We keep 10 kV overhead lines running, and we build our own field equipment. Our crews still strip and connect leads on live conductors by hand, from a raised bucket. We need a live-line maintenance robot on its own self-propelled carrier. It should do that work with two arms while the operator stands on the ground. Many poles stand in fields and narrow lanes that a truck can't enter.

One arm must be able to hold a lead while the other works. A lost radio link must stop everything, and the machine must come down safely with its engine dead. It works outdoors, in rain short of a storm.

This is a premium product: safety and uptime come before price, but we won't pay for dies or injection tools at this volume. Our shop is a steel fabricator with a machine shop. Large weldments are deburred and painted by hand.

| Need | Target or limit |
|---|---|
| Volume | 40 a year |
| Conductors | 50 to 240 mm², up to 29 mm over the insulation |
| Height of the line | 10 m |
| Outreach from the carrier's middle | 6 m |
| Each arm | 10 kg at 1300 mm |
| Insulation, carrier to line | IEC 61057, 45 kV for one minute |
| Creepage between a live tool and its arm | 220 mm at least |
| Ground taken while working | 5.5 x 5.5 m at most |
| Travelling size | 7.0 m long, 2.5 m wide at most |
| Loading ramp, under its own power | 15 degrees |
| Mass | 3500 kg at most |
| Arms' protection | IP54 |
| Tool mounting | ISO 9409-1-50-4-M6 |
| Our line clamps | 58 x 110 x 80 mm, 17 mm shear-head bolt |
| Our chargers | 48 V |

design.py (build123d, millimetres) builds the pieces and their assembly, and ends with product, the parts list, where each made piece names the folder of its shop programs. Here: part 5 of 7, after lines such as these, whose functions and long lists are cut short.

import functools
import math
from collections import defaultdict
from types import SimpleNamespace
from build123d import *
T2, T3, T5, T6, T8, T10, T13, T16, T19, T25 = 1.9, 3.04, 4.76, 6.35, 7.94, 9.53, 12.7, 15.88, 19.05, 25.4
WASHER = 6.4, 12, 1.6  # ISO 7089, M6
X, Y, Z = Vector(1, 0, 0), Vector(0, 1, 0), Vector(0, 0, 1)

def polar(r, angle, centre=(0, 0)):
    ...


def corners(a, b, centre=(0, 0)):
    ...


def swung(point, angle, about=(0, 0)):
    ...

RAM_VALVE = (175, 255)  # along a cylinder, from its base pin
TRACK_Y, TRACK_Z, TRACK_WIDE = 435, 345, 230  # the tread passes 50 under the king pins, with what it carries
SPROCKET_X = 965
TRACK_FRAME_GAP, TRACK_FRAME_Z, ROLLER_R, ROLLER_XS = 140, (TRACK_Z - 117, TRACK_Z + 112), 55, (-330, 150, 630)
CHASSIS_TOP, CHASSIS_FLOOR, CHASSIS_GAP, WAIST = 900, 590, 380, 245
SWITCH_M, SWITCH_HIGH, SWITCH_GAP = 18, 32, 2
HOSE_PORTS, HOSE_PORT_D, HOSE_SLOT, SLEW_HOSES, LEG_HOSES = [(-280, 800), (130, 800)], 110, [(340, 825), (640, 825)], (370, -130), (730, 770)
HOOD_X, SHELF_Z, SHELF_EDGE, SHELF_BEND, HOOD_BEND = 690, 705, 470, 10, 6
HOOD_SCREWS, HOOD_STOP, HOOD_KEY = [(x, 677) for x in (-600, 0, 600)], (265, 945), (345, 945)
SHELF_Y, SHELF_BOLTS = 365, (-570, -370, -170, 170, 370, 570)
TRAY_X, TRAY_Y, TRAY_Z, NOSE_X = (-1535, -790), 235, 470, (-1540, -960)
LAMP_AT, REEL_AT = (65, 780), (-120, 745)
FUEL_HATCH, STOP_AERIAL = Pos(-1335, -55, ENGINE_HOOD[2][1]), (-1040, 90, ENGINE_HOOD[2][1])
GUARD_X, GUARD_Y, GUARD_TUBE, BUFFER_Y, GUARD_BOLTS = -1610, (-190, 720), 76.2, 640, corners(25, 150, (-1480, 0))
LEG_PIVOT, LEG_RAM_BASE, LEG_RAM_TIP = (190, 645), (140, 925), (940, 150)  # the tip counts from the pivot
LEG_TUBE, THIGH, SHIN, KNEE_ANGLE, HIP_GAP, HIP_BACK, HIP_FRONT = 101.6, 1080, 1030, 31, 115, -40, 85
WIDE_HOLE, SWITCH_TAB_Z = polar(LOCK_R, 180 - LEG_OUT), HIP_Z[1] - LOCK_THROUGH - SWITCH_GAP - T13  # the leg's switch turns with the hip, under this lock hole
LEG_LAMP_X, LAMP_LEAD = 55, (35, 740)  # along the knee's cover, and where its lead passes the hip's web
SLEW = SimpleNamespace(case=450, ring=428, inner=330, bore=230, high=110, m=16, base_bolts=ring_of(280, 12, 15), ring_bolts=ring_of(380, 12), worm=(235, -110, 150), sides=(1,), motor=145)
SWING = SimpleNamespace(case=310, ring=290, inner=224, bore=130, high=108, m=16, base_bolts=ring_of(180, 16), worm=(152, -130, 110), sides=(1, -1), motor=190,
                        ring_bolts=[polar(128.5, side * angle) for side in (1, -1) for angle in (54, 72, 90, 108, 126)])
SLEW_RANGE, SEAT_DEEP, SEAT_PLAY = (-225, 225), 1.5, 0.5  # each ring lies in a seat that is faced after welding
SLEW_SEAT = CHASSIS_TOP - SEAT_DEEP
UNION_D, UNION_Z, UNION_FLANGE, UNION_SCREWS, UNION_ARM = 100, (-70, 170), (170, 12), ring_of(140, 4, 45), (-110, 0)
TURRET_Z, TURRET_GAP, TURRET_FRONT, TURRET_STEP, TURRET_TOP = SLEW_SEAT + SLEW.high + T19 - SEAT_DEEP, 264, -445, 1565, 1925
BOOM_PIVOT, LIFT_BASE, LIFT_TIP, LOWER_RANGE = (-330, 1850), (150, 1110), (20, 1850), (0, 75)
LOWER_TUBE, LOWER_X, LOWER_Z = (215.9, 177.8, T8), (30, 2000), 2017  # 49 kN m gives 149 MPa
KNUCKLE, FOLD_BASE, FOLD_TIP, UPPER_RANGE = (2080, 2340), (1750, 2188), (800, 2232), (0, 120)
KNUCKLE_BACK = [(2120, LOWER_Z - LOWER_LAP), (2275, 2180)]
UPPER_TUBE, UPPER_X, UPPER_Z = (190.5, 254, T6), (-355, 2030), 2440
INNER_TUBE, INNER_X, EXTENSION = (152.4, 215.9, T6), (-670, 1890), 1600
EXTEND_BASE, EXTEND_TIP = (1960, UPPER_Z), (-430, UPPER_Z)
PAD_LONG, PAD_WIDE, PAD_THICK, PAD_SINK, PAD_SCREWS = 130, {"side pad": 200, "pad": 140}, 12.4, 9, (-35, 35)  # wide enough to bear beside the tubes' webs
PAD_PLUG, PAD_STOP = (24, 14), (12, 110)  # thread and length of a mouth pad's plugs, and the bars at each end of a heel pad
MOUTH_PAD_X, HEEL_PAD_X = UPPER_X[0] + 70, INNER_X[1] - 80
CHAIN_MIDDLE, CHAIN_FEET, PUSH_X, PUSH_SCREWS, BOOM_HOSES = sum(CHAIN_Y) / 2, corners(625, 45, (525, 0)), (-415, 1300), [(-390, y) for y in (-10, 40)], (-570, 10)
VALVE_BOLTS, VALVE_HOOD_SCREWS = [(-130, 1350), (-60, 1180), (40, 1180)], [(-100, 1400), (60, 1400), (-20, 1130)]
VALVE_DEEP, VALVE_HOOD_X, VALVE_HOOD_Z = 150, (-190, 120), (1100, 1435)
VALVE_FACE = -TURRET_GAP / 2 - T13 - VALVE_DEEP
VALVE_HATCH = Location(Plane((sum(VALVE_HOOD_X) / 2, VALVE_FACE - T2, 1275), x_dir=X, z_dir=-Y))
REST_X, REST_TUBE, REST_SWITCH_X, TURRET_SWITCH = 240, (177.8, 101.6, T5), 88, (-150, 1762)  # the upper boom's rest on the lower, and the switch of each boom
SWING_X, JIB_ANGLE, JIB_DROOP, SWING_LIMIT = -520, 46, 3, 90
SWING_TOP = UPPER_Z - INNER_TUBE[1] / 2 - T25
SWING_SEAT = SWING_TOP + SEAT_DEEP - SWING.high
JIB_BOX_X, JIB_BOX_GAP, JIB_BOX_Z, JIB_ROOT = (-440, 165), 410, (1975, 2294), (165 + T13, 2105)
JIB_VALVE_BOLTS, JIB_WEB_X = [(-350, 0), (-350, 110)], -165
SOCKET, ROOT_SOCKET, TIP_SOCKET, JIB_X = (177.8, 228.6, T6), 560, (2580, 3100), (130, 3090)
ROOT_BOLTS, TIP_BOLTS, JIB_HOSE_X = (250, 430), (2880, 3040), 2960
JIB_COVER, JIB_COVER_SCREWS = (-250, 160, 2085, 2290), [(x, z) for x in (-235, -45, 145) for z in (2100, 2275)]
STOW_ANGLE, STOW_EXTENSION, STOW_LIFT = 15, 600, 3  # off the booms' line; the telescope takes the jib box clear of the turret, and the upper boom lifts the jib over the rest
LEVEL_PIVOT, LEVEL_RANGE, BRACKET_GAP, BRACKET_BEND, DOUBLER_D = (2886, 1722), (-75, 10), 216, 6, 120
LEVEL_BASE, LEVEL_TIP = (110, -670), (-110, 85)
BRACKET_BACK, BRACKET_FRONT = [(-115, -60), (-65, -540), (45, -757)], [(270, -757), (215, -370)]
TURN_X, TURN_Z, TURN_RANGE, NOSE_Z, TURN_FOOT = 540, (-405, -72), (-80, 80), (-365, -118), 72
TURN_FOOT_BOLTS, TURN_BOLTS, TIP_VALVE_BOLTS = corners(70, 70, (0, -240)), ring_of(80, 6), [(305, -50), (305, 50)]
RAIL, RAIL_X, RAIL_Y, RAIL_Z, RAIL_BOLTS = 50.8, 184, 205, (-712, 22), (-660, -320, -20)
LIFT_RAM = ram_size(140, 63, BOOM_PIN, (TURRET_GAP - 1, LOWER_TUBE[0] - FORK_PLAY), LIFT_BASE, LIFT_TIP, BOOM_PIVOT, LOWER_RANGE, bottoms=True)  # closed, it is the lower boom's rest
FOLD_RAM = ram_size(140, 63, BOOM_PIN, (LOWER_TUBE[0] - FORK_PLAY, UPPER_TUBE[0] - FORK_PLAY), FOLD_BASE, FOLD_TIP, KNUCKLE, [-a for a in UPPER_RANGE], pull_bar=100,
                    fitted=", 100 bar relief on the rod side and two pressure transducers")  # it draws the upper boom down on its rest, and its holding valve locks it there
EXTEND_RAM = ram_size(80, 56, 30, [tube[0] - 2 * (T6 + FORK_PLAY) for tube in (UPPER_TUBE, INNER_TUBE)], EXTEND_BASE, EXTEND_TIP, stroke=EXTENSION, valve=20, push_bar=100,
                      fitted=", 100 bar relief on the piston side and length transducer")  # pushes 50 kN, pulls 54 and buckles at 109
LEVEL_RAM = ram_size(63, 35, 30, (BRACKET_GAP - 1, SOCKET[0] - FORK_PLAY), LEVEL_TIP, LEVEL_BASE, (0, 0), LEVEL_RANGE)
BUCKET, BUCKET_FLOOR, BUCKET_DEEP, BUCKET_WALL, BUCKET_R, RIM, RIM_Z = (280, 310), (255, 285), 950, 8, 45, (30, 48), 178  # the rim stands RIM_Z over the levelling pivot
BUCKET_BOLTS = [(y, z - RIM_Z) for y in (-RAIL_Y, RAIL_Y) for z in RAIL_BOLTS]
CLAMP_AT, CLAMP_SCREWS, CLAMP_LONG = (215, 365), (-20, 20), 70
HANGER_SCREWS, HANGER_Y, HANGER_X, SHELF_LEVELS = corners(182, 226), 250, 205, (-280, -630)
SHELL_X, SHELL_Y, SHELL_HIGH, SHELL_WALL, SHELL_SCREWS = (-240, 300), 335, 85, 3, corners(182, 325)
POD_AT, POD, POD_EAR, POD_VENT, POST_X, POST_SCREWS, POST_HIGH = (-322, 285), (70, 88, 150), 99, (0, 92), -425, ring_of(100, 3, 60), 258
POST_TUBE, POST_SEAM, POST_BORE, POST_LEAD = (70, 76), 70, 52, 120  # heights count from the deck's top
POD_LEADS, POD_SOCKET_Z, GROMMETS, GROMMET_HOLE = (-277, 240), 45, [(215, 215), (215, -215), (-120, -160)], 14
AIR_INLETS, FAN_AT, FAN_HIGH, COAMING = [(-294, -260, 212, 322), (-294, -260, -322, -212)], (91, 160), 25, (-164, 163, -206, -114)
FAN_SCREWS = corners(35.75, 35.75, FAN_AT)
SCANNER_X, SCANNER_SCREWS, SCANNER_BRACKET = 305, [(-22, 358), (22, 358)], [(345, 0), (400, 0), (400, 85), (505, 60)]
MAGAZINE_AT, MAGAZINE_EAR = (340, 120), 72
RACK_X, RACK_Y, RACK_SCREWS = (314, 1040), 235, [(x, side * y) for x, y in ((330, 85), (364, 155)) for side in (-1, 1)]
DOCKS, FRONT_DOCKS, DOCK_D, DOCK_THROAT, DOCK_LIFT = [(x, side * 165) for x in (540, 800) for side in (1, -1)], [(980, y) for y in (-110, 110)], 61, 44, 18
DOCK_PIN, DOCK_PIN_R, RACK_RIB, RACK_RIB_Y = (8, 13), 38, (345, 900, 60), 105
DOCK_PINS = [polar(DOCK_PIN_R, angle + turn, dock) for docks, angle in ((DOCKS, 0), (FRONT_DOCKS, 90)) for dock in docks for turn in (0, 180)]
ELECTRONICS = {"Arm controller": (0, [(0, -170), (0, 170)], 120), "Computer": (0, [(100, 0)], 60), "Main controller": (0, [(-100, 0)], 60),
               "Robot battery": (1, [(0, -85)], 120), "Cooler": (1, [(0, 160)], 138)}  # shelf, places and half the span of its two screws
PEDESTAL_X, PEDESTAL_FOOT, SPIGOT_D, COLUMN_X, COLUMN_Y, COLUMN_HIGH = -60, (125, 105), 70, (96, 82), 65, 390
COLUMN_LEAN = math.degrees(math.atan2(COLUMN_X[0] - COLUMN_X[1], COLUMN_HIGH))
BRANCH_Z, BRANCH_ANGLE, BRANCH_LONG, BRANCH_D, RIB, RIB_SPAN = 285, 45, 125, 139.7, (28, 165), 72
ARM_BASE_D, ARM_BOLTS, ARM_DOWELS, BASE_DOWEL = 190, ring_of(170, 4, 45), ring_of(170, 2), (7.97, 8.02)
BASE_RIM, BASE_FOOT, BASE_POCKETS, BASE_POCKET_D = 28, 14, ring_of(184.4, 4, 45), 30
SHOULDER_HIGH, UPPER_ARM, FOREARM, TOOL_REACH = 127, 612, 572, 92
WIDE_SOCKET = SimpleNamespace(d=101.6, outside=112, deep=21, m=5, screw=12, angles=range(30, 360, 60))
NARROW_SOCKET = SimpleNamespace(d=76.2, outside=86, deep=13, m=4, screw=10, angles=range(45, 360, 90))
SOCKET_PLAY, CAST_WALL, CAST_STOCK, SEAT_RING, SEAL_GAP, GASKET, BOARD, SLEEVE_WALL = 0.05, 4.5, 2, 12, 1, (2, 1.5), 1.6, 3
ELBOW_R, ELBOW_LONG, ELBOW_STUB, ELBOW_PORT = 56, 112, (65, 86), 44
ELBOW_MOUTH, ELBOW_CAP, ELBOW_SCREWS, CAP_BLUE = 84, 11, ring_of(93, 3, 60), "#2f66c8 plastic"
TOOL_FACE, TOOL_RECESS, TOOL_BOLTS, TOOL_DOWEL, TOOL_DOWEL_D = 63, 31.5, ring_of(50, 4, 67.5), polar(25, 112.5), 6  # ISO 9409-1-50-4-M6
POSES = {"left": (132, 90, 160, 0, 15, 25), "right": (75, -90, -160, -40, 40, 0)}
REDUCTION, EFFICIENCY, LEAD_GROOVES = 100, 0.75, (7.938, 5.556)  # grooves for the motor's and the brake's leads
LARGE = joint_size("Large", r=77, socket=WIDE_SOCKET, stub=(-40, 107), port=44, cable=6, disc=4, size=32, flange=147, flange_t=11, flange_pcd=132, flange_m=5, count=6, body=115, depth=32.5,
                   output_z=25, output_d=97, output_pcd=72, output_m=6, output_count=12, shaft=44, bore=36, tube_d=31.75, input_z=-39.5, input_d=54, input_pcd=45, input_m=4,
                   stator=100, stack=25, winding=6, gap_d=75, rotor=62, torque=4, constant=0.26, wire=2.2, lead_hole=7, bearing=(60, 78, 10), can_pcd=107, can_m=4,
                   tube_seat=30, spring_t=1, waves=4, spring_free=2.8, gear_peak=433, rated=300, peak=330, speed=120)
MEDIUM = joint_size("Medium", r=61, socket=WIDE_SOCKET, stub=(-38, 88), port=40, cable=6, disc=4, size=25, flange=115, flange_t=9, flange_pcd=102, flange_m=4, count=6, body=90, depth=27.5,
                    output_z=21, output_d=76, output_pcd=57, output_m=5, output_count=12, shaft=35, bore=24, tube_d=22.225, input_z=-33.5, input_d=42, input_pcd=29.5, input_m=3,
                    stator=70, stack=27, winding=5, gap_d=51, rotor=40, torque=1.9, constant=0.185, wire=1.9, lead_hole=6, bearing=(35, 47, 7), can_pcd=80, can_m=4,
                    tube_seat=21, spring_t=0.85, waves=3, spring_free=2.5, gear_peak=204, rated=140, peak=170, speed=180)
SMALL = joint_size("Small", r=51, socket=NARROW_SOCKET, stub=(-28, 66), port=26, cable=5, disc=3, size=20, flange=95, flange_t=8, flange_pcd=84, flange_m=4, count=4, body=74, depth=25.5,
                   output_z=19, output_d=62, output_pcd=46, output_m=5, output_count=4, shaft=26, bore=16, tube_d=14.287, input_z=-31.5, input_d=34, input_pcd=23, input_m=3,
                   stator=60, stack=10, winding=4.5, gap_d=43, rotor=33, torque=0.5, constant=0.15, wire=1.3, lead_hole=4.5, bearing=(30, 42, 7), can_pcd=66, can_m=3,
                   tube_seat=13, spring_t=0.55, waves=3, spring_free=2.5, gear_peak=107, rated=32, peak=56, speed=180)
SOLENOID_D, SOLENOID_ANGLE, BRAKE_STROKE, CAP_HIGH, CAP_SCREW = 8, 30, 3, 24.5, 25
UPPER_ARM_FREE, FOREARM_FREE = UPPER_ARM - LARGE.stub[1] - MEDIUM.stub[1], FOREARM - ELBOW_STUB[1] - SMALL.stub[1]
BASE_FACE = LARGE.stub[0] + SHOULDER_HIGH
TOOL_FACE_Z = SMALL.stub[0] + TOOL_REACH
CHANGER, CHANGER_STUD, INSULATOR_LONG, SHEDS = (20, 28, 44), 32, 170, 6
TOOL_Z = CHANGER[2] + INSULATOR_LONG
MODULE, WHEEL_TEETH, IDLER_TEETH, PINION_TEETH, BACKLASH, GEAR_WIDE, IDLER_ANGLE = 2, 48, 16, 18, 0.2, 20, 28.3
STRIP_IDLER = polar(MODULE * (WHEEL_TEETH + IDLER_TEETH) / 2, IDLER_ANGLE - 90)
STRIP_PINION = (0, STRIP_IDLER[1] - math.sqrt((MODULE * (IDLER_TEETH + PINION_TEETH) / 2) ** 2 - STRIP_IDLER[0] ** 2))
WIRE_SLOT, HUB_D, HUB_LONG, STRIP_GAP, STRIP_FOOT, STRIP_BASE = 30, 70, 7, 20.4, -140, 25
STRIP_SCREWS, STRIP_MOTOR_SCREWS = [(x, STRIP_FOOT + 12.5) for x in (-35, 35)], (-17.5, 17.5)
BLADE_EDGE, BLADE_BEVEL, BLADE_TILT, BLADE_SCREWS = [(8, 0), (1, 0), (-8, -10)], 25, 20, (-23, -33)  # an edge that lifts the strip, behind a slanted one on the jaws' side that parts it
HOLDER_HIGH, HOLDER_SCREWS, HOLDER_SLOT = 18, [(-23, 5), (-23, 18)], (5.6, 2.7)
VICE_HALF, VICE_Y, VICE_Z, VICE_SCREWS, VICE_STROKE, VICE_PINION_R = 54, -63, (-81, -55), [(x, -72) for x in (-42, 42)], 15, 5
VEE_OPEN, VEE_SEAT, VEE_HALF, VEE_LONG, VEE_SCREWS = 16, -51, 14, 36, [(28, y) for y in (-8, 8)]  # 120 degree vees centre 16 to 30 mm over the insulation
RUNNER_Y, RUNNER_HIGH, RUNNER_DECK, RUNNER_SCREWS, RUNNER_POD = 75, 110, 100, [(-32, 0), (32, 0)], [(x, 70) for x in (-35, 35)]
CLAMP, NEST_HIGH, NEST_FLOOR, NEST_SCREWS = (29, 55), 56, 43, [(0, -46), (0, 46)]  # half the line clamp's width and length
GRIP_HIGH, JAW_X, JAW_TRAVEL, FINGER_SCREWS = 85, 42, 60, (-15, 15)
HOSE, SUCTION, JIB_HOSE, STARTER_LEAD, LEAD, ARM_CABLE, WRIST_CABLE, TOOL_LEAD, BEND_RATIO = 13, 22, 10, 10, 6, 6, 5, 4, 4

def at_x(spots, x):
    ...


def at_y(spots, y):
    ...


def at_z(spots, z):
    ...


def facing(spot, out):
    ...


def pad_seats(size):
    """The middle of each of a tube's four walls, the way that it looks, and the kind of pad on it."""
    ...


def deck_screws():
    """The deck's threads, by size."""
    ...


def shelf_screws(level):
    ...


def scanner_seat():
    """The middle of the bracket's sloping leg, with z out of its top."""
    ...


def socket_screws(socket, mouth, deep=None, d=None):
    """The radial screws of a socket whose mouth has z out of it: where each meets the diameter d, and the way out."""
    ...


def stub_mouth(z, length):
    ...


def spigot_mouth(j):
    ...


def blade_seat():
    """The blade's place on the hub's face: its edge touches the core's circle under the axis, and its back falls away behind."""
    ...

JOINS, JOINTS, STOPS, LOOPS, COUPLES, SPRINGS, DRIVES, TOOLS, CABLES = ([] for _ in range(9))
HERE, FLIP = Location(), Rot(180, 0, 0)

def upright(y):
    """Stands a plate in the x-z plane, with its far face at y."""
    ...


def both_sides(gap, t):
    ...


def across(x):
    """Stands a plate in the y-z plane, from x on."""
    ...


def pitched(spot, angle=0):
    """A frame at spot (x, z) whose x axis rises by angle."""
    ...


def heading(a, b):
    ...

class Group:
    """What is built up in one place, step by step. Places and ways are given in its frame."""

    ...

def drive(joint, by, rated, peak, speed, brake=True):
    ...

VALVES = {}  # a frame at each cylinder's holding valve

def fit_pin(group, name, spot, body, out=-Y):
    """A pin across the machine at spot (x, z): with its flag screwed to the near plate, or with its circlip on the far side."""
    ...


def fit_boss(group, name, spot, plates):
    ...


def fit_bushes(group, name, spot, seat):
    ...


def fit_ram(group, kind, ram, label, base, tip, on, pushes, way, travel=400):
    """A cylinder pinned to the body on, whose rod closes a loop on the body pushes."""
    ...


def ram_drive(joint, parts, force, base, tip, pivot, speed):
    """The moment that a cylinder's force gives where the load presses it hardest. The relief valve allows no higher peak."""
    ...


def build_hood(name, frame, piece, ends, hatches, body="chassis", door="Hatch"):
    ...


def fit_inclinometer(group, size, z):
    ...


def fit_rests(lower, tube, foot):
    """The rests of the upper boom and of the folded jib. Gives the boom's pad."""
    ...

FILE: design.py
def build_booms(machine):
    slew = machine.unit([("Slew case", "chassis"), ("Slew ring", "turret")], Pos(0, 0, SLEW_SEAT))
    machine.screws("ISO4762", SLEW.m, 100, at_z(SLEW.base_bolts, SLEW_SEAT + 64))
    turret = Group("turret", HERE, "turret")
    cheeks = turret.pair("Turret cheek", TURRET_GAP, T13, turret.put("Turret base", Pos(0, 0, TURRET_Z - T19)))
    turret.put("Turret front", across(TURRET_FRONT + 10), way=-X, on=cheeks)
    turret.put("Turret step", Pos(0, 0, TURRET_STEP - T8), way=-X, on=cheeks)
    turret.put("Rest switch", facing(*at_y([TURRET_SWITCH], TURRET_GAP / 2 + T13), Y), way=Y, travel=20)  # it sees the edge of the boom's foot
    machine.add(turret)
    machine.screws("ISO4762", SLEW.m, 45, at_z(SLEW.ring_bolts, TURRET_Z), body="turret")
    machine.joint("slew", "chassis", "turret", (0, 0, TURRET_Z), Z, SLEW_RANGE)
    drive("slew", slew, 6000, 8000, 5)
    machine.unit([("Union body", "chassis"), ("Union spool", "turret")], Pos(0, 0, SLEW_SEAT), travel=1200)
    machine.screws("ISO4762", 10, 25, at_z(UNION_SCREWS, SLEW_SEAT + UNION_FLANGE[1]))
    machine.screws("ISO4762", 10, 25, [(*UNION_ARM, TURRET_Z + 8)], body="turret")
    machine.put("Boom valve bank", way=-Y, body="turret")
    machine.screws("ISO4017", 10, 25, at_y(VALVE_BOLTS, -TURRET_GAP / 2), Y, "turret")
    machine.add(build_hood("valve hood", HERE, "Valve hood", [("Valve hood end", VALVE_HOOD_X[0], -X), ("Valve hood end", VALVE_HOOD_X[1] - T2, X)], [VALVE_HATCH], "turret"), -Y)
    machine.screws("ISO7380", 6, 10, at_y(VALVE_HOOD_SCREWS, VALVE_FACE - T2), -Y, "turret")
    lift = fit_ram(machine, "Lift", LIFT_RAM, "lift", LIFT_BASE, LIFT_TIP, "turret", "lower boom", Z, 1000)
    fit_pin(machine, "Turret pin", LIFT_BASE, "turret", Y)

    lower = Group("lower boom", HERE, "lower boom")
    tube = lower.put("Lower boom", Pos(0, 0, LOWER_Z))
    feet = lower.pair("Boom foot", LOWER_TUBE[0], T19, tube)
    seat = fit_boss(lower, "Lower boom boss", BOOM_PIVOT, feet)
    lower.put("Knuckle cover", pitched(KNUCKLE_BACK[0], heading(*KNUCKLE_BACK)) * Pos(0, 0, 8), way=X, on=lower.pair("Knuckle plate", LOWER_TUBE[0], T19, tube))
    rest = fit_rests(lower, tube, feet[1:])
    fit_bushes(lower, "Lower boom boss", BOOM_PIVOT, seat)
    fit_inclinometer(lower, LOWER_TUBE, LOWER_Z)
    machine.add(lower)
    fit_pin(machine, "Turret pin", BOOM_PIVOT, "turret")
    fit_pin(machine, "Lower boom pin", LIFT_TIP, "lower boom")
    machine.joint("lower boom", "turret", "lower boom", (BOOM_PIVOT[0], 0, BOOM_PIVOT[1]), -Y, LOWER_RANGE, after={"upper boom": 75})
    STOPS.append({"joint": "lower boom", "at": 0, "between": lift})
    ram_drive("lower boom", lift, LIFT_RAM.pull, LIFT_BASE, swung(LIFT_TIP, LOWER_RANGE[1], BOOM_PIVOT), BOOM_PIVOT, 2.5)  # upright at full reach, it pulls 44 kN m
    fold = fit_ram(machine, "Fold", FOLD_RAM, "fold", FOLD_BASE, FOLD_TIP, "lower boom", "upper boom", Z)
    fit_pin(machine, "Knuckle pin", FOLD_BASE, "lower boom")

    inner = Group("inner boom", HERE, "inner boom")
    tube = inner.put("Inner boom", Pos(0, 0, UPPER_Z))
    inner.put("Swing plate", Pos(SWING_X, 0, SWING_TOP), way=-Z, on=tube)
    inner.put("Boom end", across(INNER_X[0] - T5), way=-X, on=tube)
    on_wall = lambda middle, out, x: Location(Plane(middle + Vector(x, 0, UPPER_Z), x_dir=X, z_dir=out))
    for middle, out, _ in pad_seats(INNER_TUBE):
        inner.put("Pad stop", *(on_wall(middle, out, HEEL_PAD_X + end * (PAD_LONG + PAD_STOP[0] + 0.4) / 2) for end in (-1, 1)), way=out, travel=30, on=tube)
    for middle, out, kind in pad_seats(INNER_TUBE):
        inner.put(f"Heel {kind}", on_wall(middle, out, HEEL_PAD_X), way=out, travel=30)
        seats = [middle + out * (PAD_THICK - PAD_SINK) + Vector(HEEL_PAD_X + x, 0, UPPER_Z) for x in PAD_SCREWS]
        inner.put("Washer M6", *(facing(spot, out) for spot in seats), way=out, travel=20)
        inner.screws("ISO7380", 6, 12, [spot + out * WASHER[2] for spot in seats], out)
    extend = fit_ram(inner, "Extension", EXTEND_RAM, "extension", EXTEND_BASE, EXTEND_TIP, "upper boom", "inner boom", X, 2500)
    fit_pin(inner, "Extension rod pin", EXTEND_TIP, "inner boom")
    upper = Group("upper boom", HERE, "upper boom")
    tube = upper.put("Upper boom", Pos(0, 0, UPPER_Z))
    seat = fit_boss(upper, "Upper boom boss", KNUCKLE, upper.pair("Boom root", UPPER_TUBE[0], T10, tube))
    upper.pair("Boom lug", UPPER_TUBE[0], T19, tube)
    upper.put("Mouth doubler", Pos(MOUTH_PAD_X, 0, UPPER_Z - UPPER_TUBE[1] / 2 - T6), way=-Z, on=tube)
    fit_bushes(upper, "Upper boom boss", KNUCKLE, seat)
    fit_inclinometer(upper, UPPER_TUBE, UPPER_Z)
    for middle, out, kind in pad_seats(UPPER_TUBE):
        inner.put(f"Mouth {kind}", on_wall(middle - out * (T6 + PAD_THICK), out, MOUTH_PAD_X), way=out, travel=30, body="upper boom")
    upper.add(inner, -X, 2600)
    for middle, out, _ in pad_seats(UPPER_TUBE):
        upper.put("Pad plug", *(on_wall(middle, out, MOUTH_PAD_X + x) for x in PAD_SCREWS), way=out, travel=20)
    fit_pin(upper, "Extension base pin", EXTEND_BASE, "upper boom")
    upper.unit([("Energy chain", "upper boom"), ("Push tube", "inner boom")], Pos(0, 0, UPPER_Z), Y)
    upper.screws("ISO4762", 6, 12, [(x, UPPER_TUBE[0] / 2 + 6, UPPER_Z + z) for x, z in CHAIN_FEET], Y, travel=130)
    upper.screws("ISO4762", 6, 12, at_z(PUSH_SCREWS, UPPER_Z + INNER_TUBE[1] / 2 + 6), body="inner boom")
    machine.add(upper)
    fit_pin(machine, "Knuckle pin", KNUCKLE, "lower boom")
    fit_pin(machine, "Upper boom pin", FOLD_TIP, "upper boom")
    machine.joint("upper boom", "lower boom", "upper boom", (KNUCKLE[0], 0, KNUCKLE[1]), Y, UPPER_RANGE)
    STOPS.append({"joint": "upper boom", "at": 0, "between": tube + rest})
    ram_drive("upper boom", fold, FOLD_RAM.push, FOLD_BASE, FOLD_TIP, KNUCKLE, 2.5)  # folded at full reach, it lifts 46 kN m
    machine.joint("extension", "upper boom", "inner boom", (UPPER_X[0], 0, UPPER_Z), -X, (0, EXTENSION), "slide")
    STOPS.extend({"joint": "extension", "at": at, "between": extend} for at in (0, EXTENSION))
    drive("extension", extend, *[min(EXTEND_RAM.push, EXTEND_RAM.pull)] * 2, 45)  # the pads drag 23 kN at full reach

def build_jib(machine):
    frame = Pos(SWING_X, 0, 0) * Rot(0, 0, 180 - JIB_ANGLE)
    jib, axis, pivot = Group("jib", frame, "jib"), pitched(JIB_ROOT, -JIB_DROOP), pitched(LEVEL_PIVOT)
    along, floor_z, seat_z = (axis * Pos(X)).position - axis.position, JIB_BOX_Z[0] + 8, SWING_SEAT
    front = jib.put("Jib box front", across(JIB_BOX_X[1]))
    decks = jib.put("Jib box floor", Pos(0, 0, floor_z), way=-X, on=front) + jib.put("Jib box seat", Pos(0, 0, seat_z + SEAT_DEEP - T19), way=-X, on=front)
    decks += jib.put("Jib box web", across(JIB_WEB_X), way=-X, on=decks)
    tail = jib.put("Jib box tail", across(JIB_BOX_X[0]), way=-X, on=decks[:1])
    jib.pair("Jib box side", JIB_BOX_GAP, T6, front + decks + tail)
    root = jib.put("Root socket", axis, way=X, on=front)
    tip = Group("jib tip", frame, "jib")
    socket = tip.put("Tip socket", axis)
    tip.put("Jib end", axis * across(TIP_SOCKET[1]), way=along, on=socket)
    seat = fit_boss(tip, "Level boss", LEVEL_PIVOT, tip.pair("Jib cheek", SOCKET[0], T10, socket, pivot))
    fit_bushes(tip, "Level boss", LEVEL_PIVOT, seat)
    tube = jib.put("Insulating jib", axis, way=along, travel=500)
    jib.put("Jib collar", axis, way=along, travel=2700, on=tube, by="glue")
    jib.add(tip, along, 600)
    for piece, steel in (("Root bond", root), ("Tip bond", socket)):  # a jig centres the jib while they cure
        resin = jib.copy(piece, axis)
        jib.steps.append({"put": [resin], "in_place": "poured"})
        JOINS.extend([resin, other, "glue"] for other in steel + tube)
    on_jib = lambda y: [(axis * Pos(x, y, 0)).position for x in ROOT_BOLTS + TIP_BOLTS]
    jib.screws("ISO4017", 12, 200, on_jib(SOCKET[0] / 2), Y)  # shear pins that back up the bond, snug only
    jib.put("Nut M12", *(facing(spot, -Y) for spot in on_jib(-SOCKET[0] / 2)), way=-Y, travel=30)
    jib.put("Jib valve block", Pos(0, 0, floor_z + T6))
    jib.screws("ISO7380", 8, 16, at_z(JIB_VALVE_BOLTS, floor_z), -Z)
    swing = jib.step([jib.copy("Swing case", Pos(0, 0, seat_z) * Rot(0, 0, -90)), jib.copy("Swing ring", Pos(0, 0, seat_z) * Rot(0, 0, JIB_ANGLE), "inner boom")], Z, 200)
    jib.screws("ISO4762", SWING.m, 80, at_z(SWING.base_bolts, seat_z + 64))
    jib.put("Jib box lid", Pos(0, 0, JIB_BOX_Z[1]))
    jib.screws("ISO7380", 8, 16, at_z(JIB_VALVE_BOLTS, JIB_BOX_Z[1] + T2))
    jib.pair("Jib box cover", JIB_BOX_GAP + 2 * T6, T2)
    for side in (-1, 1):
        jib.screws("ISO7380", 6, 10, at_y(JIB_COVER_SCREWS, side * (JIB_BOX_GAP / 2 + T6 + T2)), side * Y)
    machine.add(jib, -Z, 2 * SEAT_DEEP)
    machine.round_corner(-X * 1000)
    machine.screws("ISO4762", SWING.m, 45, [(SWING_X + u, v, SWING_TOP + T25) for u, v in SWING.ring_bolts], body="inner boom")
    jib.joint("jib swing", "inner boom", "jib", (0, 0, SWING_TOP), Z, (JIB_ANGLE + STOW_ANGLE - 180, JIB_ANGLE + SWING_LIMIT), after={"extension": STOW_EXTENSION, "upper boom": STOW_LIFT})
    drive("jib swing", swing, 16000, 16000, 3)

    bracket, top_z = Group("bracket", frame * pivot, "bracket"), NOSE_Z[1] - 8 - T5
    inside = bracket.put("Bracket seat", across(TURN_X - TURN_FOOT - T13))
    sides = bracket.pair("Bracket side", BRACKET_GAP, T6, inside)
    for side, place, way in zip(sides, both_sides(BRACKET_GAP + 2 * T6, T13), (-Y, Y)):
        bracket.put("Pivot doubler", place, way=way, on=[side])
    bracket.put("Bracket top", Pos(0, 0, top_z), on=sides)
    bracket.put("Bracket back", upright(0), way=-X, on=sides)
    bracket.put("Bracket front", pitched(BRACKET_FRONT[0], heading(*BRACKET_FRONT)) * Pos(0, 0, 6), way=X, on=sides)
    bracket.put("Tip valve block", Pos(0, 0, top_z + T5))
    bracket.screws("ISO4762", 8, 16, at_z(TIP_VALVE_BOLTS, top_z), -Z, travel=230)
    turn = bracket.unit([("Turn actuator", "bracket"), ("Turn shaft", "bucket")], Pos(TURN_X, 0, 0), X)
    bracket.screws("ISO4017", 12, 30, at_x(TURN_FOOT_BOLTS, TURN_X - TURN_FOOT - T13), -X)
    level = fit_ram(bracket, "Level", LEVEL_RAM, "level", LEVEL_BASE, LEVEL_TIP, "bracket", "jib", (LEVEL_TIP[0] - LEVEL_BASE[0], 0, LEVEL_TIP[1] - LEVEL_BASE[1]), 900)
    fit_pin(bracket, "Level base pin", LEVEL_BASE, "bracket", Y)
    cradle = Group("cradle", bracket.frame * Pos(TURN_X, 0, 0), "bucket")
    plates = cradle.put("Cradle plate", Pos(0, 0, TURN_Z[0] - T10), Pos(0, 0, TURN_Z[1]))
    cradle.put("Cradle rail", *(Pos(RAIL_X + RAIL / 2, y, 0) * Rot(0, -90, 0) for y in (-RAIL_Y, RAIL_Y)), way=X, on=plates)
    bracket.add(cradle, X)
    for z, out in ((TURN_Z[0] - T10, -Z), (TURN_Z[1] + T10, Z)):
        bracket.screws("ISO4762", 10, 25, [(TURN_X + u, v, z) for u, v in TURN_BOLTS], out, "bucket")
    mount = Group("jib tip", bracket.frame, "bracket")
    mount.steps = machine.steps
    mount.add(bracket, -Z)
    fit_pin(mount, "Level pin", (0, 0), "bracket", Y)
    fit_pin(mount, "Level rod pin", LEVEL_TIP, "jib", Y)
    mount.joint("levelling", "jib", "bracket", (0, 0, 0), -Y, LEVEL_RANGE)
    ram_drive("levelling", level, LEVEL_RAM.push, swung(LEVEL_BASE, LEVEL_RANGE[1]), LEVEL_TIP, (0, 0), 5)
    mount.joint("bucket turn", "bracket", "bucket", (TURN_X, 0, TURN_Z[1]), Z, TURN_RANGE)
    drive("bucket turn", turn, 1700, 1700, 10)
    return jib, bracket, cradle


def screw_length(grip, m):
    return 5 * math.ceil((grip + 1.4 * m) / 5)


def build_joint(j, name, frame, angle, link, driven, flange):
    """A joint whose housing lies at frame on the body link, and whose output carries flange on the body driven. Gives the group, with its size and its output."""
    joint, spin, turned = Group(name, frame, link), name + " rotor", Rot(0, 0, angle)
    piece = lambda part: f"{j.name} {part}"
    gears = joint.step([joint.copy(piece("reducer")), joint.copy(piece("reducer output"), turned, driven), joint.copy(piece("wave generator"), body=spin)], Z, 200)
    shaft = joint.put(piece("rotor shaft"), way=-Z, travel=100, body=spin)
    magnets = joint.put(piece("rotor"), way=-Z, travel=100, body=spin, on=shaft, by="glue")
    motor = Group(name + " motor", frame, link)
    can = motor.put(piece("motor can"))
    coils = motor.put(piece("stator"), travel=100, on=can, by="glue")
    joint.add(motor, -Z, 150)
    joint.screws("ISO4762", j.can_m, screw_length(-j.depth - j.rim, j.can_m), at_z(j.can_screws, j.rim), -Z)
    races = joint.unit([(piece("bearing outer"), link), (piece("bearing inner"), spin)], way=-Z, travel=60)
    JOINS.extend([[races[0], can[0], "glue"], [races[1], shaft[0], "glue"]])  # retaining compound
    joint.put(piece("friction ring"), way=-Z, travel=60, body=spin, on=shaft, by="glue")
    star = joint.put(piece("star wheel"), Pos(0, 0, j.star_top - T2), way=-Z, travel=60, body=name + " star")
    spring = joint.put(piece("wave spring"), way=-Z, travel=60, body=spin)
    hub = joint.put(piece("brake hub"), way=-Z, travel=60, body=spin)
    joint.screws("ISO4762", j.input_m, screw_length(j.input_z - j.hub_z, j.input_m), at_z(j.input_screws, j.hub_z), -Z, spin)
    joint.put(piece("motor ring"), way=-Z, travel=60, body=spin, on=hub, by="glue")
    radial = Vector(*polar(1, SOLENOID_ANGLE))
    tip = radial * (j.star_r + 0.5) + Z * (j.star_top - T2 / 2)
    brake = joint.unit([("Brake solenoid", link), ("Brake pin", name + " brake")], facing(tip, radial), radial, 60)
    JOINS.append([brake[0], can[0], "glue"])
    joint.joint(name + " brake", link, name + " brake", tip, -radial, (0, BRAKE_STROKE), "slide", holds_by=brake[::-1])
    case = joint.put(piece("housing"), way=-Z, travel=200)
    joint.screws("ISO4762", j.flange_m, j.flange_t + 9 if j.flange_m == 5 else 16, at_z(j.flange_screws, j.flange_t))
    joint.put(piece("seal"), travel=40, on=case, by="glue")
    output = Group(name + " output", frame * turned, driven)
    tube = output.put(piece("cable tube"), way=-Z, travel=100, on=output.put(flange), by="press")
    joint.add(output, Z, 200)
    joint.screws("ISO4762", j.output_m, 16 if j.disc > 3 else 12, at_z([swung(spot, angle) for spot in j.output_screws], j.floor), body=driven, travel=60)
    joint.put(piece("output ring"), turned, way=-Z, travel=60, body=driven, on=tube, by="glue")
    driver = Group(name + " driver", frame, link)
    driver.put(piece("encoder reader"), travel=20, on=driver.put(piece("driver board"), Pos(0, 0, j.rim) * FLIP), by="solder")
    joint.add(driver, -Z, 60)
    joint.put(piece("gasket"), Pos(0, 0, j.tail - GASKET[0]), way=-Z, travel=40)
    joint.put(piece("cap"), way=-Z, travel=60)
    joint.screws("ISO4762", 3, CAP_SCREW, at_z(j.cap_screws, j.rim - CAP_HIGH + 4.5), -Z)
    joint.joint(spin, link, spin, (0, 0, j.stack_top), Z)
    joint.joint(name + " slip", spin, name + " star", (0, 0, j.star_top), Z, holds_by=spring + star)
    COUPLES.append({"follows": spin, "drive": name, "ratio": -REDUCTION, "between": [gears[2], gears[1]], "unit": True})
    drive(name, coils + magnets, j.rated, j.peak, j.speed)
    joint.size, joint.output = j, output
    return joint


def close_socket(group, socket, mouth, body, deep=None):
    """The radial screws of a socket whose mouth is given in the group's frame."""
    for spot, out in socket_screws(socket, mouth, deep):
        group.screws("ISO10642", socket.m, socket.screw, [spot], out, body)


def build_tube(arm, name, length, ends, mouth, body):
    link = Group(f"{body} tube", mouth, body)
    tube = link.put(f"{name} tube")
    cover = link.put(f"{name} sleeve", travel=500, on=tube, by="glue")
    for end, place, way in zip(ends, (HERE, Pos(0, 0, length) * FLIP), (-Z, Z)):
        link.put(f"{name} collar", place, way=way, travel=40, on=cover, by="glue")
        link.put(end, place, way=way, travel=40, on=tube, by="glue")
    arm.add(link, Plane(mouth).z_dir, 60)


def arm_frames(flange, pose):
    """The frames of the six housings and of the elbow, for an arm that stands on flange."""
    stub = lambda j: stub_mouth(*j.stub)
    on_output = lambda frame, angle, j: frame * Rot(0, 0, angle) * spigot_mouth(j) * stub(j).inverse()
    shoulder = flange * Pos(0, 0, BASE_FACE) * FLIP * Rot(0, 0, -pose[0])
    upper = shoulder * stub(LARGE) * spigot_mouth(LARGE).inverse() * Rot(0, 0, -pose[1])
    third = upper * Pos(UPPER_ARM, 0, LARGE.stub[0] - MEDIUM.stub[0]) * Rot(0, 0, 180)
    elbow = third * Rot(0, 0, pose[2] + 180) * Pos(0, 0, MEDIUM.output_z + MEDIUM.disc)
    fourth = elbow * Pos(FOREARM, 0, ELBOW_STUB[0]) * Rot(0, 0, 180) * FLIP * Pos(0, 0, -SMALL.stub[0])
    fifth = on_output(fourth, pose[3], SMALL)
    return [shoulder, upper, third, fourth, fifth, on_output(fifth, pose[4], SMALL)], elbow


def build_arm(robot, name, flange):
    pose, arm = POSES[name], Group(name + " arm", HERE, "bucket")
    arm.steps = robot.steps
    frames, elbow = arm_frames(flange, pose)
    links = ["bucket", *(f"{name} {link}" for link in ("shoulder", "upper arm", "forearm", "wrist 1", "wrist 2", "hand"))]
    sizes, angles = (LARGE, LARGE, MEDIUM, SMALL, SMALL, SMALL), (*pose[:2], pose[2] + 180, *pose[3:])
    joints, along = [], lambda frame: Plane(frame).z_dir
    for k, (j, frame) in enumerate(zip(sizes, frames)):
        link, driven = (links[k + 1], links[k]) if k < 2 else links[k:k + 2]  # the first two housings turn about their own outputs
        joints.append(build_joint(j, f"{name} J{k + 1}", frame, angles[k], link, driven, {0: "Arm base", 5: "Tool flange"}.get(k, f"{j.name} output flange")))
        joints[k].joint(joints[k].name, links[k], links[k + 1], (0, 0, j.stub[0]), -Z if k < 2 else Z, (-360 - pose[k], 360 - pose[k]) if k != 2 else (-172 - pose[k], 172 - pose[k]))  # J3 ends where the arm meets itself
    mouths = [frame * stub_mouth(*j.stub) for j, frame in zip(sizes, frames)]

    shoulder = Group(name + " shoulder joints", HERE, links[1])
    shoulder.add(joints[0], along(flange), 200)
    shoulder.add(joints[1], along(mouths[0]), 150)
    close_socket(shoulder, WIDE_SOCKET, mouths[0], links[1])
    arm.add(shoulder, along(flange), 200)
    aside = along(flange).cross(along(mouths[0]))
    for spot in ARM_BOLTS:  # the arm's standard base: J1 is turned a quarter, with its brake released, to drive the bolt under its stub
        head = (flange * Pos(*spot, BASE_FOOT)).position
        arm.screws("ISO4762", 8, 30, [head], along(flange), travel=31 + BASE_RIM - BASE_FOOT)
        arm.round_corner(aside * math.copysign(400, aside.dot(head - flange.position)))
    build_tube(arm, "Upper arm", UPPER_ARM_FREE, ("Upper arm end",) * 2, mouths[1], links[2])
    arm.add(joints[2], along(mouths[1]), 150)
    for mouth in mouths[1:3]:
        close_socket(arm, WIDE_SOCKET, mouth, links[2])
    fore, elbow_mouth = Group(name + " forearm", HERE, links[3]), elbow * stub_mouth(*ELBOW_STUB)
    fore.put("Elbow", elbow)
    fore.put("Elbow gasket", elbow * Pos(0, 0, ELBOW_LONG), way=along(elbow), travel=20)
    fore.put("Elbow cap", elbow * Pos(0, 0, ELBOW_LONG + GASKET[1]), way=along(elbow), travel=20)
    fore.screws("ISO4762", 3, 12, [(elbow * Pos(*spot, ELBOW_LONG + GASKET[1] + 4)).position for spot in ELBOW_SCREWS], along(elbow), travel=25)
    build_tube(fore, "Forearm", FOREARM_FREE, ("Forearm root", "Forearm tip"), elbow_mouth, links[3])
    close_socket(fore, NARROW_SOCKET, elbow_mouth, links[3], WIDE_SOCKET.deep)
    for k in (3, 4, 5):
        fore.add(joints[k], -along(mouths[k]), 150)
        close_socket(fore, NARROW_SOCKET, mouths[k], links[k])
    arm.add(fore, along(elbow), 300)
    close_socket(arm, WIDE_SOCKET, elbow * FLIP, links[3])
    hand = Group(name + " hand", joints[5].output.frame * Pos(0, 0, TOOL_FACE_Z), links[6])
    hand.steps = robot.steps
    master = hand.put("Changer master", travel=40)
    hand.screws("ISO4762", 6, 20, at_z(TOOL_BOLTS, CHANGER[0] - 8))
    TOOLS.append({"on": master[0], "at": hand.point((0, 0, CHANGER[0])), "payload_kg": 10})  # held for good with the tool counted in, and for a short time on top of it
    return SimpleNamespace(joints=joints, hand=hand, master=master, elbow=Group(name, elbow, links[3]), flange=Group(name, flange, "bucket"))


def start_tool(name, frame, body):
    tool = Group(name, frame, body)
    tool.plate = tool.put("Changer plate")
    tool.insulator = tool.put("Tool insulator", Pos(0, 0, CHANGER[2]), travel=40, on=tool.plate, by="glue")  # both its ends are bonded against turning
    tool.frame = frame * Pos(0, 0, TOOL_Z)
    return tool


def fit_tool_pod(tool, spots, out, length):
    middle = (Vector(*spots[0]) + Vector(*spots[1])) / 2
    tool.put("Tool pod", Location(Plane(middle, x_dir=X, z_dir=out)), way=out, travel=40)
    tool.screws("ISO4762", 5, length, [Vector(*spot) + out * 10 for spot in spots], out, travel=70)


def build_stripper(name, frame, body):
    """The vee jaws, 11 mm ahead of the blade, close as the wheel starts: they centre the line and sink the blade, then stand 0.1 clear while the arm feeds 6 mm a turn.
    The cut takes 3 of the wheel's 14 N m."""
    tool, half = start_tool(name, frame, body), STRIP_GAP / 2
    tool.put("Stripper base", travel=40, on=tool.insulator, by="glue")
    tool.screws("ISO4762", 10, 45, [(0, 0, STRIP_BASE)])
    tool.frame *= Pos(0, 0, -STRIP_FOOT)
    gear = lambda spot, angle: pitched(spot, angle) * upright(0)
    drive_side = tool.put("Stripper plate", upright(half + T6), way=Y, travel=40)
    tool.screws("ISO4762", 5, 14, at_y(STRIP_SCREWS, half + T6), Y)
    meshed = lambda at, teeth, mate, mate_teeth, mate_angle: heading(at, mate) - (0.5 - (heading(mate, at) - mate_angle) * mate_teeth / 360) * 360 / teeth
    keyed = meshed(STRIP_PINION, PINION_TEETH, STRIP_IDLER, IDLER_TEETH, meshed(STRIP_IDLER, IDLER_TEETH, (0, 0), WHEEL_TEETH, 0))
    on_plate = lambda angle: pitched(STRIP_PINION, angle) * upright(half + T6)
    motor = tool.step([tool.copy("Stripper motor", on_plate(0)), tool.copy("Stripper shaft", on_plate(keyed), name + " pinion")], Y, 60)
    tool.screws("ISO10642", 4, 12, [(x, half, STRIP_PINION[1]) for x in STRIP_MOTOR_SCREWS], -Y)
    wheel, idlers, pins = tool.put("Stripper wheel", gear((0, 0), 0), way=-Y, travel=60, body=name + " wheel"), [], []
    for k, side in enumerate((-1, 1), 1):
        spot = (side * STRIP_IDLER[0], STRIP_IDLER[1])
        angle = meshed(spot, IDLER_TEETH, (0, 0), WHEEL_TEETH, 0)
        pins += tool.put("Idler pin", pitched(spot) * upright(16), way=-Y, travel=60, on=drive_side, by="press")
        idlers += tool.put("Stripper idler", gear(spot, angle), way=-Y, travel=60, body=f"{name} idler {k}")
        tool.joint(f"{name} idler {k}", body, f"{name} idler {k}", (spot[0], 0, spot[1]), Y)
    pinion = tool.put("Stripper pinion", gear(STRIP_PINION, keyed), way=-Y, travel=60, body=name + " pinion", on=motor[1:], by="glue")  # retaining compound; the key drives
    tool.put("Stripper plate", upright(-half), way=-Y, travel=40, on=pins, by="press")
    fit_tool_pod(tool, at_y(STRIP_SCREWS, -half - T6), -Y, 25)
    face = GEAR_WIDE / 2 + HUB_LONG
    cutter = Group(name + " cutter", tool.frame * upright(-face), name + " wheel")
    cutter.put("Blade holder")
    cutter.put("Blade", blade_seat(), way=Plane(blade_seat()).z_dir, travel=20)
    cutter.screws("ISO4762", 4, 10, [(blade_seat() * Pos(0, y, T3)).position for y in BLADE_SCREWS], Plane(blade_seat()).z_dir)
    tool.add(cutter, -Y, 40)
    tool.screws("ISO4762", 5, 30, at_y(HOLDER_SCREWS, -face - HOLDER_HIGH), -Y, name + " wheel")
    jaws = [(f"{name} jaw {k}", Pos(0, VICE_Y, 0) * Rot(0, 0, turn)) for k, turn in enumerate((0, 180), 1)]
    vice = tool.step([tool.copy("Vice body"), *(tool.copy("Vice slide", place, jaw) for jaw, place in jaws), tool.copy("Vice pinion", body=name + " vice")], -Y, 40)
    feed = math.radians(VICE_PINION_R)
    tool.joint(name + " vice", body, name + " vice", (0, VICE_Y, VICE_Z[1] - 10), Z, (0, VICE_STROKE / feed))
    tool.screws("ISO4762", 5, 16, at_y(VICE_SCREWS, -half - T6 - 10), -Y, travel=80)
    for (jaw, place), slide in zip(jaws, vice[1:]):
        tool.put("Vee jaw", place * Pos(VEE_OPEN, 0, VEE_SEAT), travel=30, body=jaw)
        tool.screws("ISO4762", 4, 14, [(place * Pos(VEE_OPEN + x, y, VEE_SEAT + 7)).position for x, y in VEE_SCREWS], body=jaw, travel=80)
        tool.joint(jaw, body, jaw, (place * Pos(VEE_OPEN, 0, VEE_SEAT)).position, -Plane(place).x_dir, (0, VICE_STROKE), "slide")
        COUPLES.append({"follows": jaw, "drive": name + " vice", "ratio": feed, "between": [slide, vice[3]], "unit": True})
    drive(name + " vice", vice[::3], 3.6, 3.6, 120)  # 360 N on each jaw
    cable(TOOL_LEAD, tool.at((55, -45, -115), (85, -45, -115), (85, 100, STRIP_PINION[1]), (21, 100, STRIP_PINION[1])))
    cable(TOOL_LEAD, tool.at((55, -30, -105), (80, -30, -105), (80, -30, -68), (VICE_HALF, -30, -68)))
    tool.joint(name, body, name + " pinion", (0, 0, STRIP_PINION[1]), Y)
    tool.joint(name + " wheel", body, name + " wheel", (0, 0, 0), Y)
    for k, idler in enumerate(idlers, 1):
        COUPLES.append({"follows": f"{name} idler {k}", "drive": name, "ratio": -PINION_TEETH / IDLER_TEETH, "between": [idler, *pinion]})
    COUPLES.append({"follows": name + " wheel", "drive": f"{name} idler 1", "ratio": -IDLER_TEETH / WHEEL_TEETH, "between": [*wheel, idlers[0]]})
    drive(name, motor, 6, 8, 480, False)
    return tool


def build_runner(name, frame, body):
    """The connecting tool: the socket's magnet keeps a line clamp in the nest, with its grooves clear, and the socket tightens its bolt."""
    tool = start_tool(name, frame, body)
    cradle = Group(name + " frame", tool.frame, body)
    cradle.put("Runner deck", Pos(0, 0, RUNNER_DECK), on=cradle.put("Runner frame", on=tool.insulator, by="glue"))
    tool.add(cradle, Z, 100)
    tool.screws("ISO4762", 10, 30, [(0, 0, T6)], travel=200)
    seat = RUNNER_DECK + T6
    motor = tool.unit([("Runner motor", body), ("Runner socket", name + " socket")], Pos(0, 0, seat), Z, 200)
    tool.screws("ISO4762", 5, 12, at_z(RUNNER_SCREWS, seat + 6), travel=80)
    tool.put("Clamp nest", Pos(0, 0, seat), travel=60)
    tool.screws("ISO4762", 5, 12, at_z(NEST_SCREWS, seat + 6), travel=80)
    fit_tool_pod(tool, at_y(RUNNER_POD, RUNNER_Y), Y, 16)
    cable(TOOL_LEAD, tool.at((55, RUNNER_Y + 25, 50), (80, RUNNER_Y + 25, 50), (80, 0, 50), (25, 0, 50)))
    tool.joint(name, body, name + " socket", (0, 0, seat), Z)
    drive(name, motor, 40, 50, 360, False)
    return tool


def build_gripper(name, frame, body):
    tool = start_tool(name, frame, body)
    parts = tool.unit([("Gripper body", body), ("Gripper jaw", name + " jaw")], travel=40)
    JOINS.append([parts[0], *tool.insulator, "glue"])
    for x, turn, carrier in ((-JAW_X - 12, 0, body), (JAW_X, 180, name + " jaw")):
        tool.put("Finger", Pos(x, 0, GRIP_HIGH + 4) * Rot(0, 0, turn) * Pos(5, 0, 0), travel=30, body=carrier)
        tool.screws("ISO4762", 5, 20, [(x, y, GRIP_HIGH + 14) for y in FINGER_SCREWS], body=carrier, travel=80)
    tool.joint(name, body, name + " jaw", (JAW_X, 0, GRIP_HIGH), -X, (0, JAW_TRAVEL - 9), "slide")
    drive(name, parts, 250, 300, 50)
    return tool


def build_pedestal(frame):
    pedestal = Group("pedestal", frame, "bucket")
    foot = pedestal.put("Pedestal foot")
    pedestal.frame, turns, flanges = frame * Pos(0, 0, T16), (HERE, Rot(0, 0, 180)), []
    faces = [pedestal.put("Column face", turn * Pos(COLUMN_X[0], 0, 0) * Rot(0, -COLUMN_LEAN, 0) * across(-T6), on=foot)[0] for turn in turns]
    sides = pedestal.pair("Column side", 2 * (COLUMN_Y - T6), T6, foot + faces)[::-1]
    pedestal.put("Column top", Pos(0, 0, COLUMN_HIGH), on=sides)
    for turn, face, side in zip(turns, faces, sides):
        ribs = [Pos(0, end * RIB_SPAN / 2, 0) * upright(T6 / 2) for end in (-1, 1)]
        pedestal.put("Face rib", *(turn * Pos(COLUMN_X[0], 0, 0) * rib for rib in ribs), way=Plane(turn).x_dir, on=foot + [face])
        pedestal.put("Side rib", *(turn * Rot(0, 0, 90) * Pos(COLUMN_Y, 0, 0) * rib for rib in ribs), way=Plane(turn).y_dir, on=foot + [side])
        axis = turn * Pos(0, COLUMN_Y, BRANCH_Z) * Rot(-BRANCH_ANGLE, 0, 0)
        branch = pedestal.put("Branch", axis * Rot(0, -90, 0) * Rot(90, 0, 0), way=Plane(axis).z_dir, on=[side])
        flanges.append((pedestal.put("Arm flange", axis * Pos(0, 0, BRANCH_LONG), way=Plane(axis).z_dir, on=branch), axis * Pos(0, 0, BRANCH_LONG + T19)))
    for plate, face in flanges:
        for piece, spot in zip(("Base dowel", "Base diamond pin"), ARM_DOWELS):
            pedestal.put(piece, face * Pos(*spot, -18), way=Plane(face).z_dir, travel=40, on=plate, by="press")
    return pedestal, [pedestal.frame * face for _, face in flanges]


def build_robot(machine, cradle):
    frame = cradle.frame * Pos(RAIL_X + RAIL + BUCKET[0], 0, RIM_Z)
    bucket, robot, screws = Group("bucket", frame, "bucket"), Group("robot", frame, "bucket"), deck_screws()
    bucket.steps = machine.steps
    tub = bucket.put("Bucket", way=X)
    bucket.put("Backing strip", *(Pos(0, y, 0) * across(BUCKET_WALL - BUCKET[0]) for y in (-RAIL_Y, RAIL_Y)), way=X, travel=150)
    bucket.round_corner(Z * 1000)
    bucket.screws("ISO4762", 10, 25, at_x(BUCKET_BOLTS, -BUCKET[0] - T5), -X, travel=900)
    bucket.put("Bucket liner", travel=1000, on=tub, by="rests")

    deck = robot.put("Deck")
    hanger = Group("inner frame", frame, "bucket")
    shelves = hanger.put("Upper frame shelf", Pos(0, 0, SHELF_LEVELS[0] - T5)) + hanger.put("Lower frame shelf", Pos(0, 0, SHELF_LEVELS[1] - T5), way=-Z)
    sides = [hanger.put("Frame side", turn, way=way, on=shelves)[0] for turn, way in ((HERE, Y), (Rot(0, 0, 180), -Y))]
    hanger.put("Frame brace", across(HANGER_X), way=X, on=sides + shelves)
    robot.add(hanger, -Z)
    robot.screws("ISO4017", 8, 14, at_z(HANGER_SCREWS, -T3), -Z, travel=700)
    for level, z in enumerate(SHELF_LEVELS):
        for piece, (shelf, places, _) in ELECTRONICS.items():
            for x, y in places if shelf == level else ():
                robot.put(piece, Pos(x, y, z), way=-X, travel=600)
        robot.screws("ISO4762", 6, 14, at_z(shelf_screws(level), z - T5), -Z, travel=400)
    stand = Group("tool rack", frame * Pos(0, 0, -T10), "bucket")
    rack = stand.put("Tool rack")
    stand.put("Rack rib", *(upright(side * RACK_RIB_Y + T6 / 2) for side in (-1, 1)), way=-Z, on=rack)
    stand.put("Dock pin", *(Pos(*spot, T10) for spot in DOCK_PINS), travel=20)
    robot.add(stand, -Z)
    robot.screws("ISO4762", 8, 20, at_z(RACK_SCREWS, -T10), -Z)
    robot.put("Coaming", Pos(0, 0, T13), on=deck, by="glue")
    robot.put("Fan", Pos(0, 0, T13))
    robot.screws("ISO4762", 4, 30, at_z(FAN_SCREWS, T13 + FAN_HIGH))
    robot.put("Shell", Pos(0, 0, T13))
    robot.put("Grommet", *(Pos(*spot, T13 + SHELL_HIGH) for spot in GROMMETS), travel=20)
    robot.screws("ISO7380", 5, 12, at_z(SHELL_SCREWS, T13 + SHELL_WALL))
    for side, control in ((1, "Stop button"), (-1, "Key switch")):
        pod = Group(control.lower() + " pod", frame * Pos(POD_AT[0], side * POD_AT[1], T13), "bucket")
        pod.put("Pod")
        pod.panel_mount(control, (0, side * 42, POD[2]), Z, 3)
        pod.panel_mount("Aerial", (0, -side * 42, POD[2]), Z, 3)
        pod.panel_mount("Panel socket", (-POD[0], 0, POD_SOCKET_Z), -X, 3)
        robot.add(pod)
        holder = robot.put("Clamp holder", Pos(MAGAZINE_AT[0], side * MAGAZINE_AT[1], T13))
        robot.put("Line clamp", Pos(MAGAZINE_AT[0], side * MAGAZINE_AT[1], T13 + 4), travel=100, on=holder, by="rests")
        scanner = Group(f"scanner {side}", frame * Pos(SCANNER_X, 0, T13) * Rot(0, 0, 90 - 90 * side), "bucket")
        scanner.steps, seat = robot.steps, scanner_seat()
        scanner.put("Scanner bracket")
        scanner.screws("ISO4762", 6, 16, at_z(SCANNER_SCREWS, T6))
        scanner.put("Laser scanner", seat, way=Plane(seat).z_dir, travel=100)
        scanner.screws("ISO4762", 6, 14, [(seat * Pos(x, 0, -T6)).position for x, _ in SCANNER_SCREWS], -Plane(seat).z_dir)
    robot.screws("ISO4762", 5, 16, at_z(screws[5][len(SHELL_SCREWS):], T13 + 6))
    foot = robot.put("Post foot", Pos(POST_X, 0, T13))
    robot.screws("ISO4762", 6, 20, [(POST_X + x, y, T13 + 8) for x, y in POST_SCREWS])
    robot.put("Camera post", Pos(POST_X, 0, T13), on=foot, by="glue")
    robot.put("Camera", Pos(POST_X, 0, T13 + POST_HIGH))
    for out in (Y, -Y):
        robot.screws("ISO4762", 5, 14, [Vector(POST_X, 0, T13 + POST_HIGH - 12) + out * (POST_TUBE[1] / 2 + 14)], out)  # their tips bear on the post
    pedestal, flanges = build_pedestal(frame * Pos(PEDESTAL_X, 0, T13))
    robot.add(pedestal)
    robot.screws("ISO4762", 10, 28, at_z(screws[10], T13 + T16), travel=600)
    arms = [build_arm(robot, name, flange) for name, flange in zip(POSES, flanges)]
    bucket.add(robot, Z, 900)
    for x, y in corners(*CLAMP_AT):
        bucket.put("Rim clamp", Pos(x, y, 0) * Rot(0, 0, 0 if y > 0 else 180), way=Y * y, travel=100)
        bucket.screws("ISO4762", 8, 30, [(x + dx, y, T13) for dx in CLAMP_SCREWS])

    for arm, build_tool, name in zip(arms, (build_stripper, build_gripper), ("stripper", "gripper")):
        tool = build_tool(name, arm.hand.frame, arm.hand.body)
        arm.hand.steps = machine.steps
        arm.hand.add(tool, Z, 40)
        JOINS.append([*tool.plate, *arm.master, "snap"])  # a cam drives the changer's balls out behind the plate's race, and lets them back
    for (x, y), build_tool, name in zip(DOCKS, (build_runner, build_gripper, build_runner), ("runner 1", "spare gripper", "runner 2")):
        tool = build_tool(name, frame * Pos(x, y, CHANGER[1]) * FLIP * Rot(0, 0, 90), "bucket")
        bucket.add(tool, Z, DOCK_LIFT)
        bucket.round_corner(Y * math.copysign(250, y))
        JOINS.append([*tool.plate, *rack, "rests"])
    return robot, arms


# ---------------------------------------------------------------- Hoses and cables

def cable(d, way, finish="black rubber", bend=BEND_RATIO):
    """A cable along straight legs between the corners of way, bent at each of them."""
    spots = [spot for _, spot in way]
    legs = [b - a for a, b in zip(spots, spots[1:])]
    via = lambda k, spot, leg: [way[k][0], [round(v, 2) for v in spot], [round(v, 4) for v in leg.normalized()]]
    want = [0, *(bend * d * math.tan(math.radians(a.get_angle(b)) / 2) + 0.5 for a, b in zip(legs, legs[1:])), 0]
    share = [min(1, (leg.length - 0.5) / max(a + b, 1)) for leg, a, b in zip(legs, want, want[1:])]
    through = [via(0, spots[0], legs[0])]
    for k in range(1, len(legs)):
        reach = want[k] * min(share[k - 1:k + 1])
        through += [via(k, spots[k] - legs[k - 1].normalized() * reach, legs[k - 1]), via(k, spots[k] + legs[k].normalized() * reach, legs[k])]
    CABLES.append({"d": d, "finish": finish, "through": through + [via(-1, spots[-1], legs[-1])]})


def twin(d, way, aside, finish="black rubber"):
    """Two lines side by side; at the start they lie apart along aside."""
    ways = [(b[1] - a[1]).normalized() for a, b in zip(way, way[1:])]
    offset, offsets = Vector(aside).normalized() * (d / 2 + 0.5), []
    for come, go in zip(ways[:1] + ways, ways + ways[-1:]):
        offsets.append(offset := offset - come * (offset.dot(come + go) / come.dot(come + go)))
    for side in (-1, 1):
        cable(d, [(body, spot + offset * side) for (body, spot), offset in zip(way, offsets)], finish)


def ram_port(label, end, run=70):
    """The last leg to a holding valve, along its cylinder from the base (-1) or from the rod (1)."""
    x = RAM_VALVE[end > 0]
    return VALVES[label].at((x + end * run, 0, 0), (x, 0, 0))

def lay_chassis(machine, legs):
    at, bank, level = machine.at, 35 - SHELF_Y, HOSE_SLOT[0][1]
    section = lambda k, y: at((370 + 42 * k, bank, level), (370 + 42 * k, y, level))
    for k, (name, leg) in zip((1, 2, 5, 6), legs.items()):
        end, side = (math.copysign(1, v) for v in leg.point((0, 0, 0))[:2])
        y, x, z = side * 45 + 15 * end, end * LEG_HOSES[0], LEG_HOSES[1]
        hose = section(k, y) + at((x, y, z), (x, side * 540, z)) + leg.at((400, end * side * 240, 750), (335, 60, 750))
        twin(HOSE, hose + VALVES[name].at((215, 0, -110), (215, 0, -22)), Z)
    for k, side in ((3, -1), (4, 1)):
        x, y = 370 + 42 * k, side * 105
        twin(HOSE, section(k, y) + at((x + 130, y, 700), (x + 130, y, TRACK_Z), (SPROCKET_X, y, TRACK_Z), (SPROCKET_X, side * (TRACK_Y - TRACK_FRAME_GAP / 2 - 120), TRACK_Z)), Z)
    twin(HOSE, section(0, SLEW_HOSES[1]) + at((*SLEW_HOSES, 950), (SLEW_HOSES[0] - 20, -215, 965), (SLEW.worm[0] + 40, -215, 950)), Z)
    inlet = lambda z: at((330, bank - 30, z), (260, bank - 30, z), (HOSE_PORTS[1][0] + 110, -250, 790), (HOSE_PORTS[1][0], -240, 790))
    pump, tank = lambda y: at((-1055, y, 780), (-1055, y, TRAY_Z + T6 + 200)), SHELF_Y - 90
    cable(HOSE, inlet(725) + at((HOSE_PORTS[1][0], -20, 780)) + pump(-20))
    cable(SUCTION, at((-150, tank, 790), (-150, 240, 790), (HOSE_PORTS[0][0], 235, 790), (HOSE_PORTS[0][0], 20, 780)) + pump(20))
    cable(HOSE, at((650, bank, SHELF_Z + 25), (650, -270, SHELF_Z + 25), (640, -235, level), (640, -100, level), (600, 120, level), (600, tank, level)))
    cable(HOSE, at((-435, SHELF_Y - 62, 820), (-435, 245, 820), (-300, 245, 820), (-300, 100, 820), (110, 100, 800), (110, -245, 815), (300, -255, 815), (300, bank - 20, 800), (350, bank - 20, 800)))
    cable(SUCTION - 6, at((-210, SHELF_Y + 53, SHELF_Z + 35), (-400, SHELF_Y + 53, SHELF_Z + 35)))

    for x, z, colour in ((-570, 775, "black rubber"), (-370, 830, "red plastic")):
        start = at((x, 55 - SHELF_Y, SHELF_Z + 200), (x, 55 - SHELF_Y, SHELF_Z + 245), (-300, 55 - SHELF_Y, SHELF_Z + 245), (-300, 55 - SHELF_Y, z))
        cable(STARTER_LEAD, start + at((-300, -230, z), (-300, -70, z), (-1100, -70, z), (-1200, -70, 780), (-1200, -70, TRAY_Z + T6 + 240)), colour)
        cable(STARTER_LEAD, start + at((-265, -230, z), (-265, SHELF_Y, z - 15), (-310, SHELF_Y, z - 15)), colour)
        cable(LEAD, start + at((-300, -240, z), (-120, -240, SHELF_Z + 60), (-120, 88 - SHELF_Y, SHELF_Z + 60)), colour)
    socket = lambda x: at((x, 88 - SHELF_Y, SHELF_Z + 60), (x, -240, SHELF_Z + 60))
    cable(LEAD + 2, socket(60) + at((300, -225, 760), (370, -240, SHELF_Z + 75), (370, bank + 42, SHELF_Z + 75)))
    inside, stop = at((HOSE_PORTS[1][0] - 20, -235, 775), (HOSE_PORTS[1][0] - 20, -110, 775)), SHELF_EDGE + T2 - 42
    x, z = HOOD_STOP
    for side, way in ((-1, at((-x, -235, 850), (-x, -340, 860), (-x, -340, z))), (1, inside + at((110, 235, 800), (x, 240, 860), (x, 268, 880), (x, 270, z)))):
        cable(LEAD, socket(-60) + way + at((side * x, side * stop, z)))
        cable(LEAD, socket(-60) + way + at(*((side * HOOD_KEY[0], side * y, z) for y in (400, SHELF_EDGE + T2 - 14))))
    for name, leg in legs.items():
        end, side = (math.copysign(1, v) for v in leg.point((0, 0, 0))[:2])
        x, z = end * (LEG_HOSES[0] + 15), LEG_HOSES[1]
        way, switch = socket(0) + inside + at((x, side * 20, z)), (WIDE_HOLE[0], end * side * WIDE_HOLE[1])
        slack = lambda y, low: at((x, side * y, z), (x, side * y, low))
        cable(LEAD - 1, way + slack(265, 690) + leg.at((*switch, 690), (*switch, SWITCH_TAB_Z - SWITCH_HIGH)))
        cable(LEAD - 1, way + slack(240, 650) + leg.at((HIP_BACK - 40, LAMP_LEAD[0], 650), (HIP_BACK - 20, *LAMP_LEAD), (LEG_PIVOT[0], *LAMP_LEAD)) + leg.to_lamp)
        cable(LEAD - 1, way + slack(440, CHASSIS_TOP + 75) + leg.at((100, end * side * 110, 1040)) + VALVES[name].at((215, 0, 100), (215, 0, 22)))
    cable(LEAD - 1, socket(0) + inside + at((SLEW_HOSES[0] + 16, SLEW_HOSES[1], 800), (SLEW_HOSES[0] + 16, SLEW_HOSES[1], 1000), (SLEW.worm[0] + 100, 100, 950), (SLEW.worm[0] + 46, 100, 950)))
    cable(LEAD, socket(0) + inside + at((-850, -110, 820), (-1000, -110, 820), (-1100, -200, 780), (-1505, -200, 780), (-1500, 20, 830), (-1490, *LAMP_AT), (NOSE_X[0] + 14, *LAMP_AT)))
    cable(8, at((NOSE_X[0] + 14, *REEL_AT), (-1497, *REEL_AT), (-1497, -205, 640), (GUARD_BOLTS[3][0], -205, TRAY_Z + 11), (GUARD_BOLTS[3][0], GUARD_BOLTS[3][1] - 6.5, TRAY_Z + 11)), "green plastic")
    nose = socket(0) + inside + at((-850, -110, 820), (-1000, -110, 820))
    cable(LEAD, nose + at((-1195, -100, 780), (-1195, -100, TRAY_Z + T6 + 240)))  # starter and fuel stop solenoids
    cable(LEAD - 1, nose + at((*STOP_AERIAL[:2], 900), (*STOP_AERIAL[:2], STOP_AERIAL[2] - 14)))
    cable(LEAD - 1, socket(0) + inside + at((110, 130, 775), (-250, 130, 835), (-255, 245, 835), (-350, SHELF_Y, 880), (-350, SHELF_Y, SHELF_Z + 118)))  # the emergency pump's contactor
    return socket(0) + inside, inlet(735)
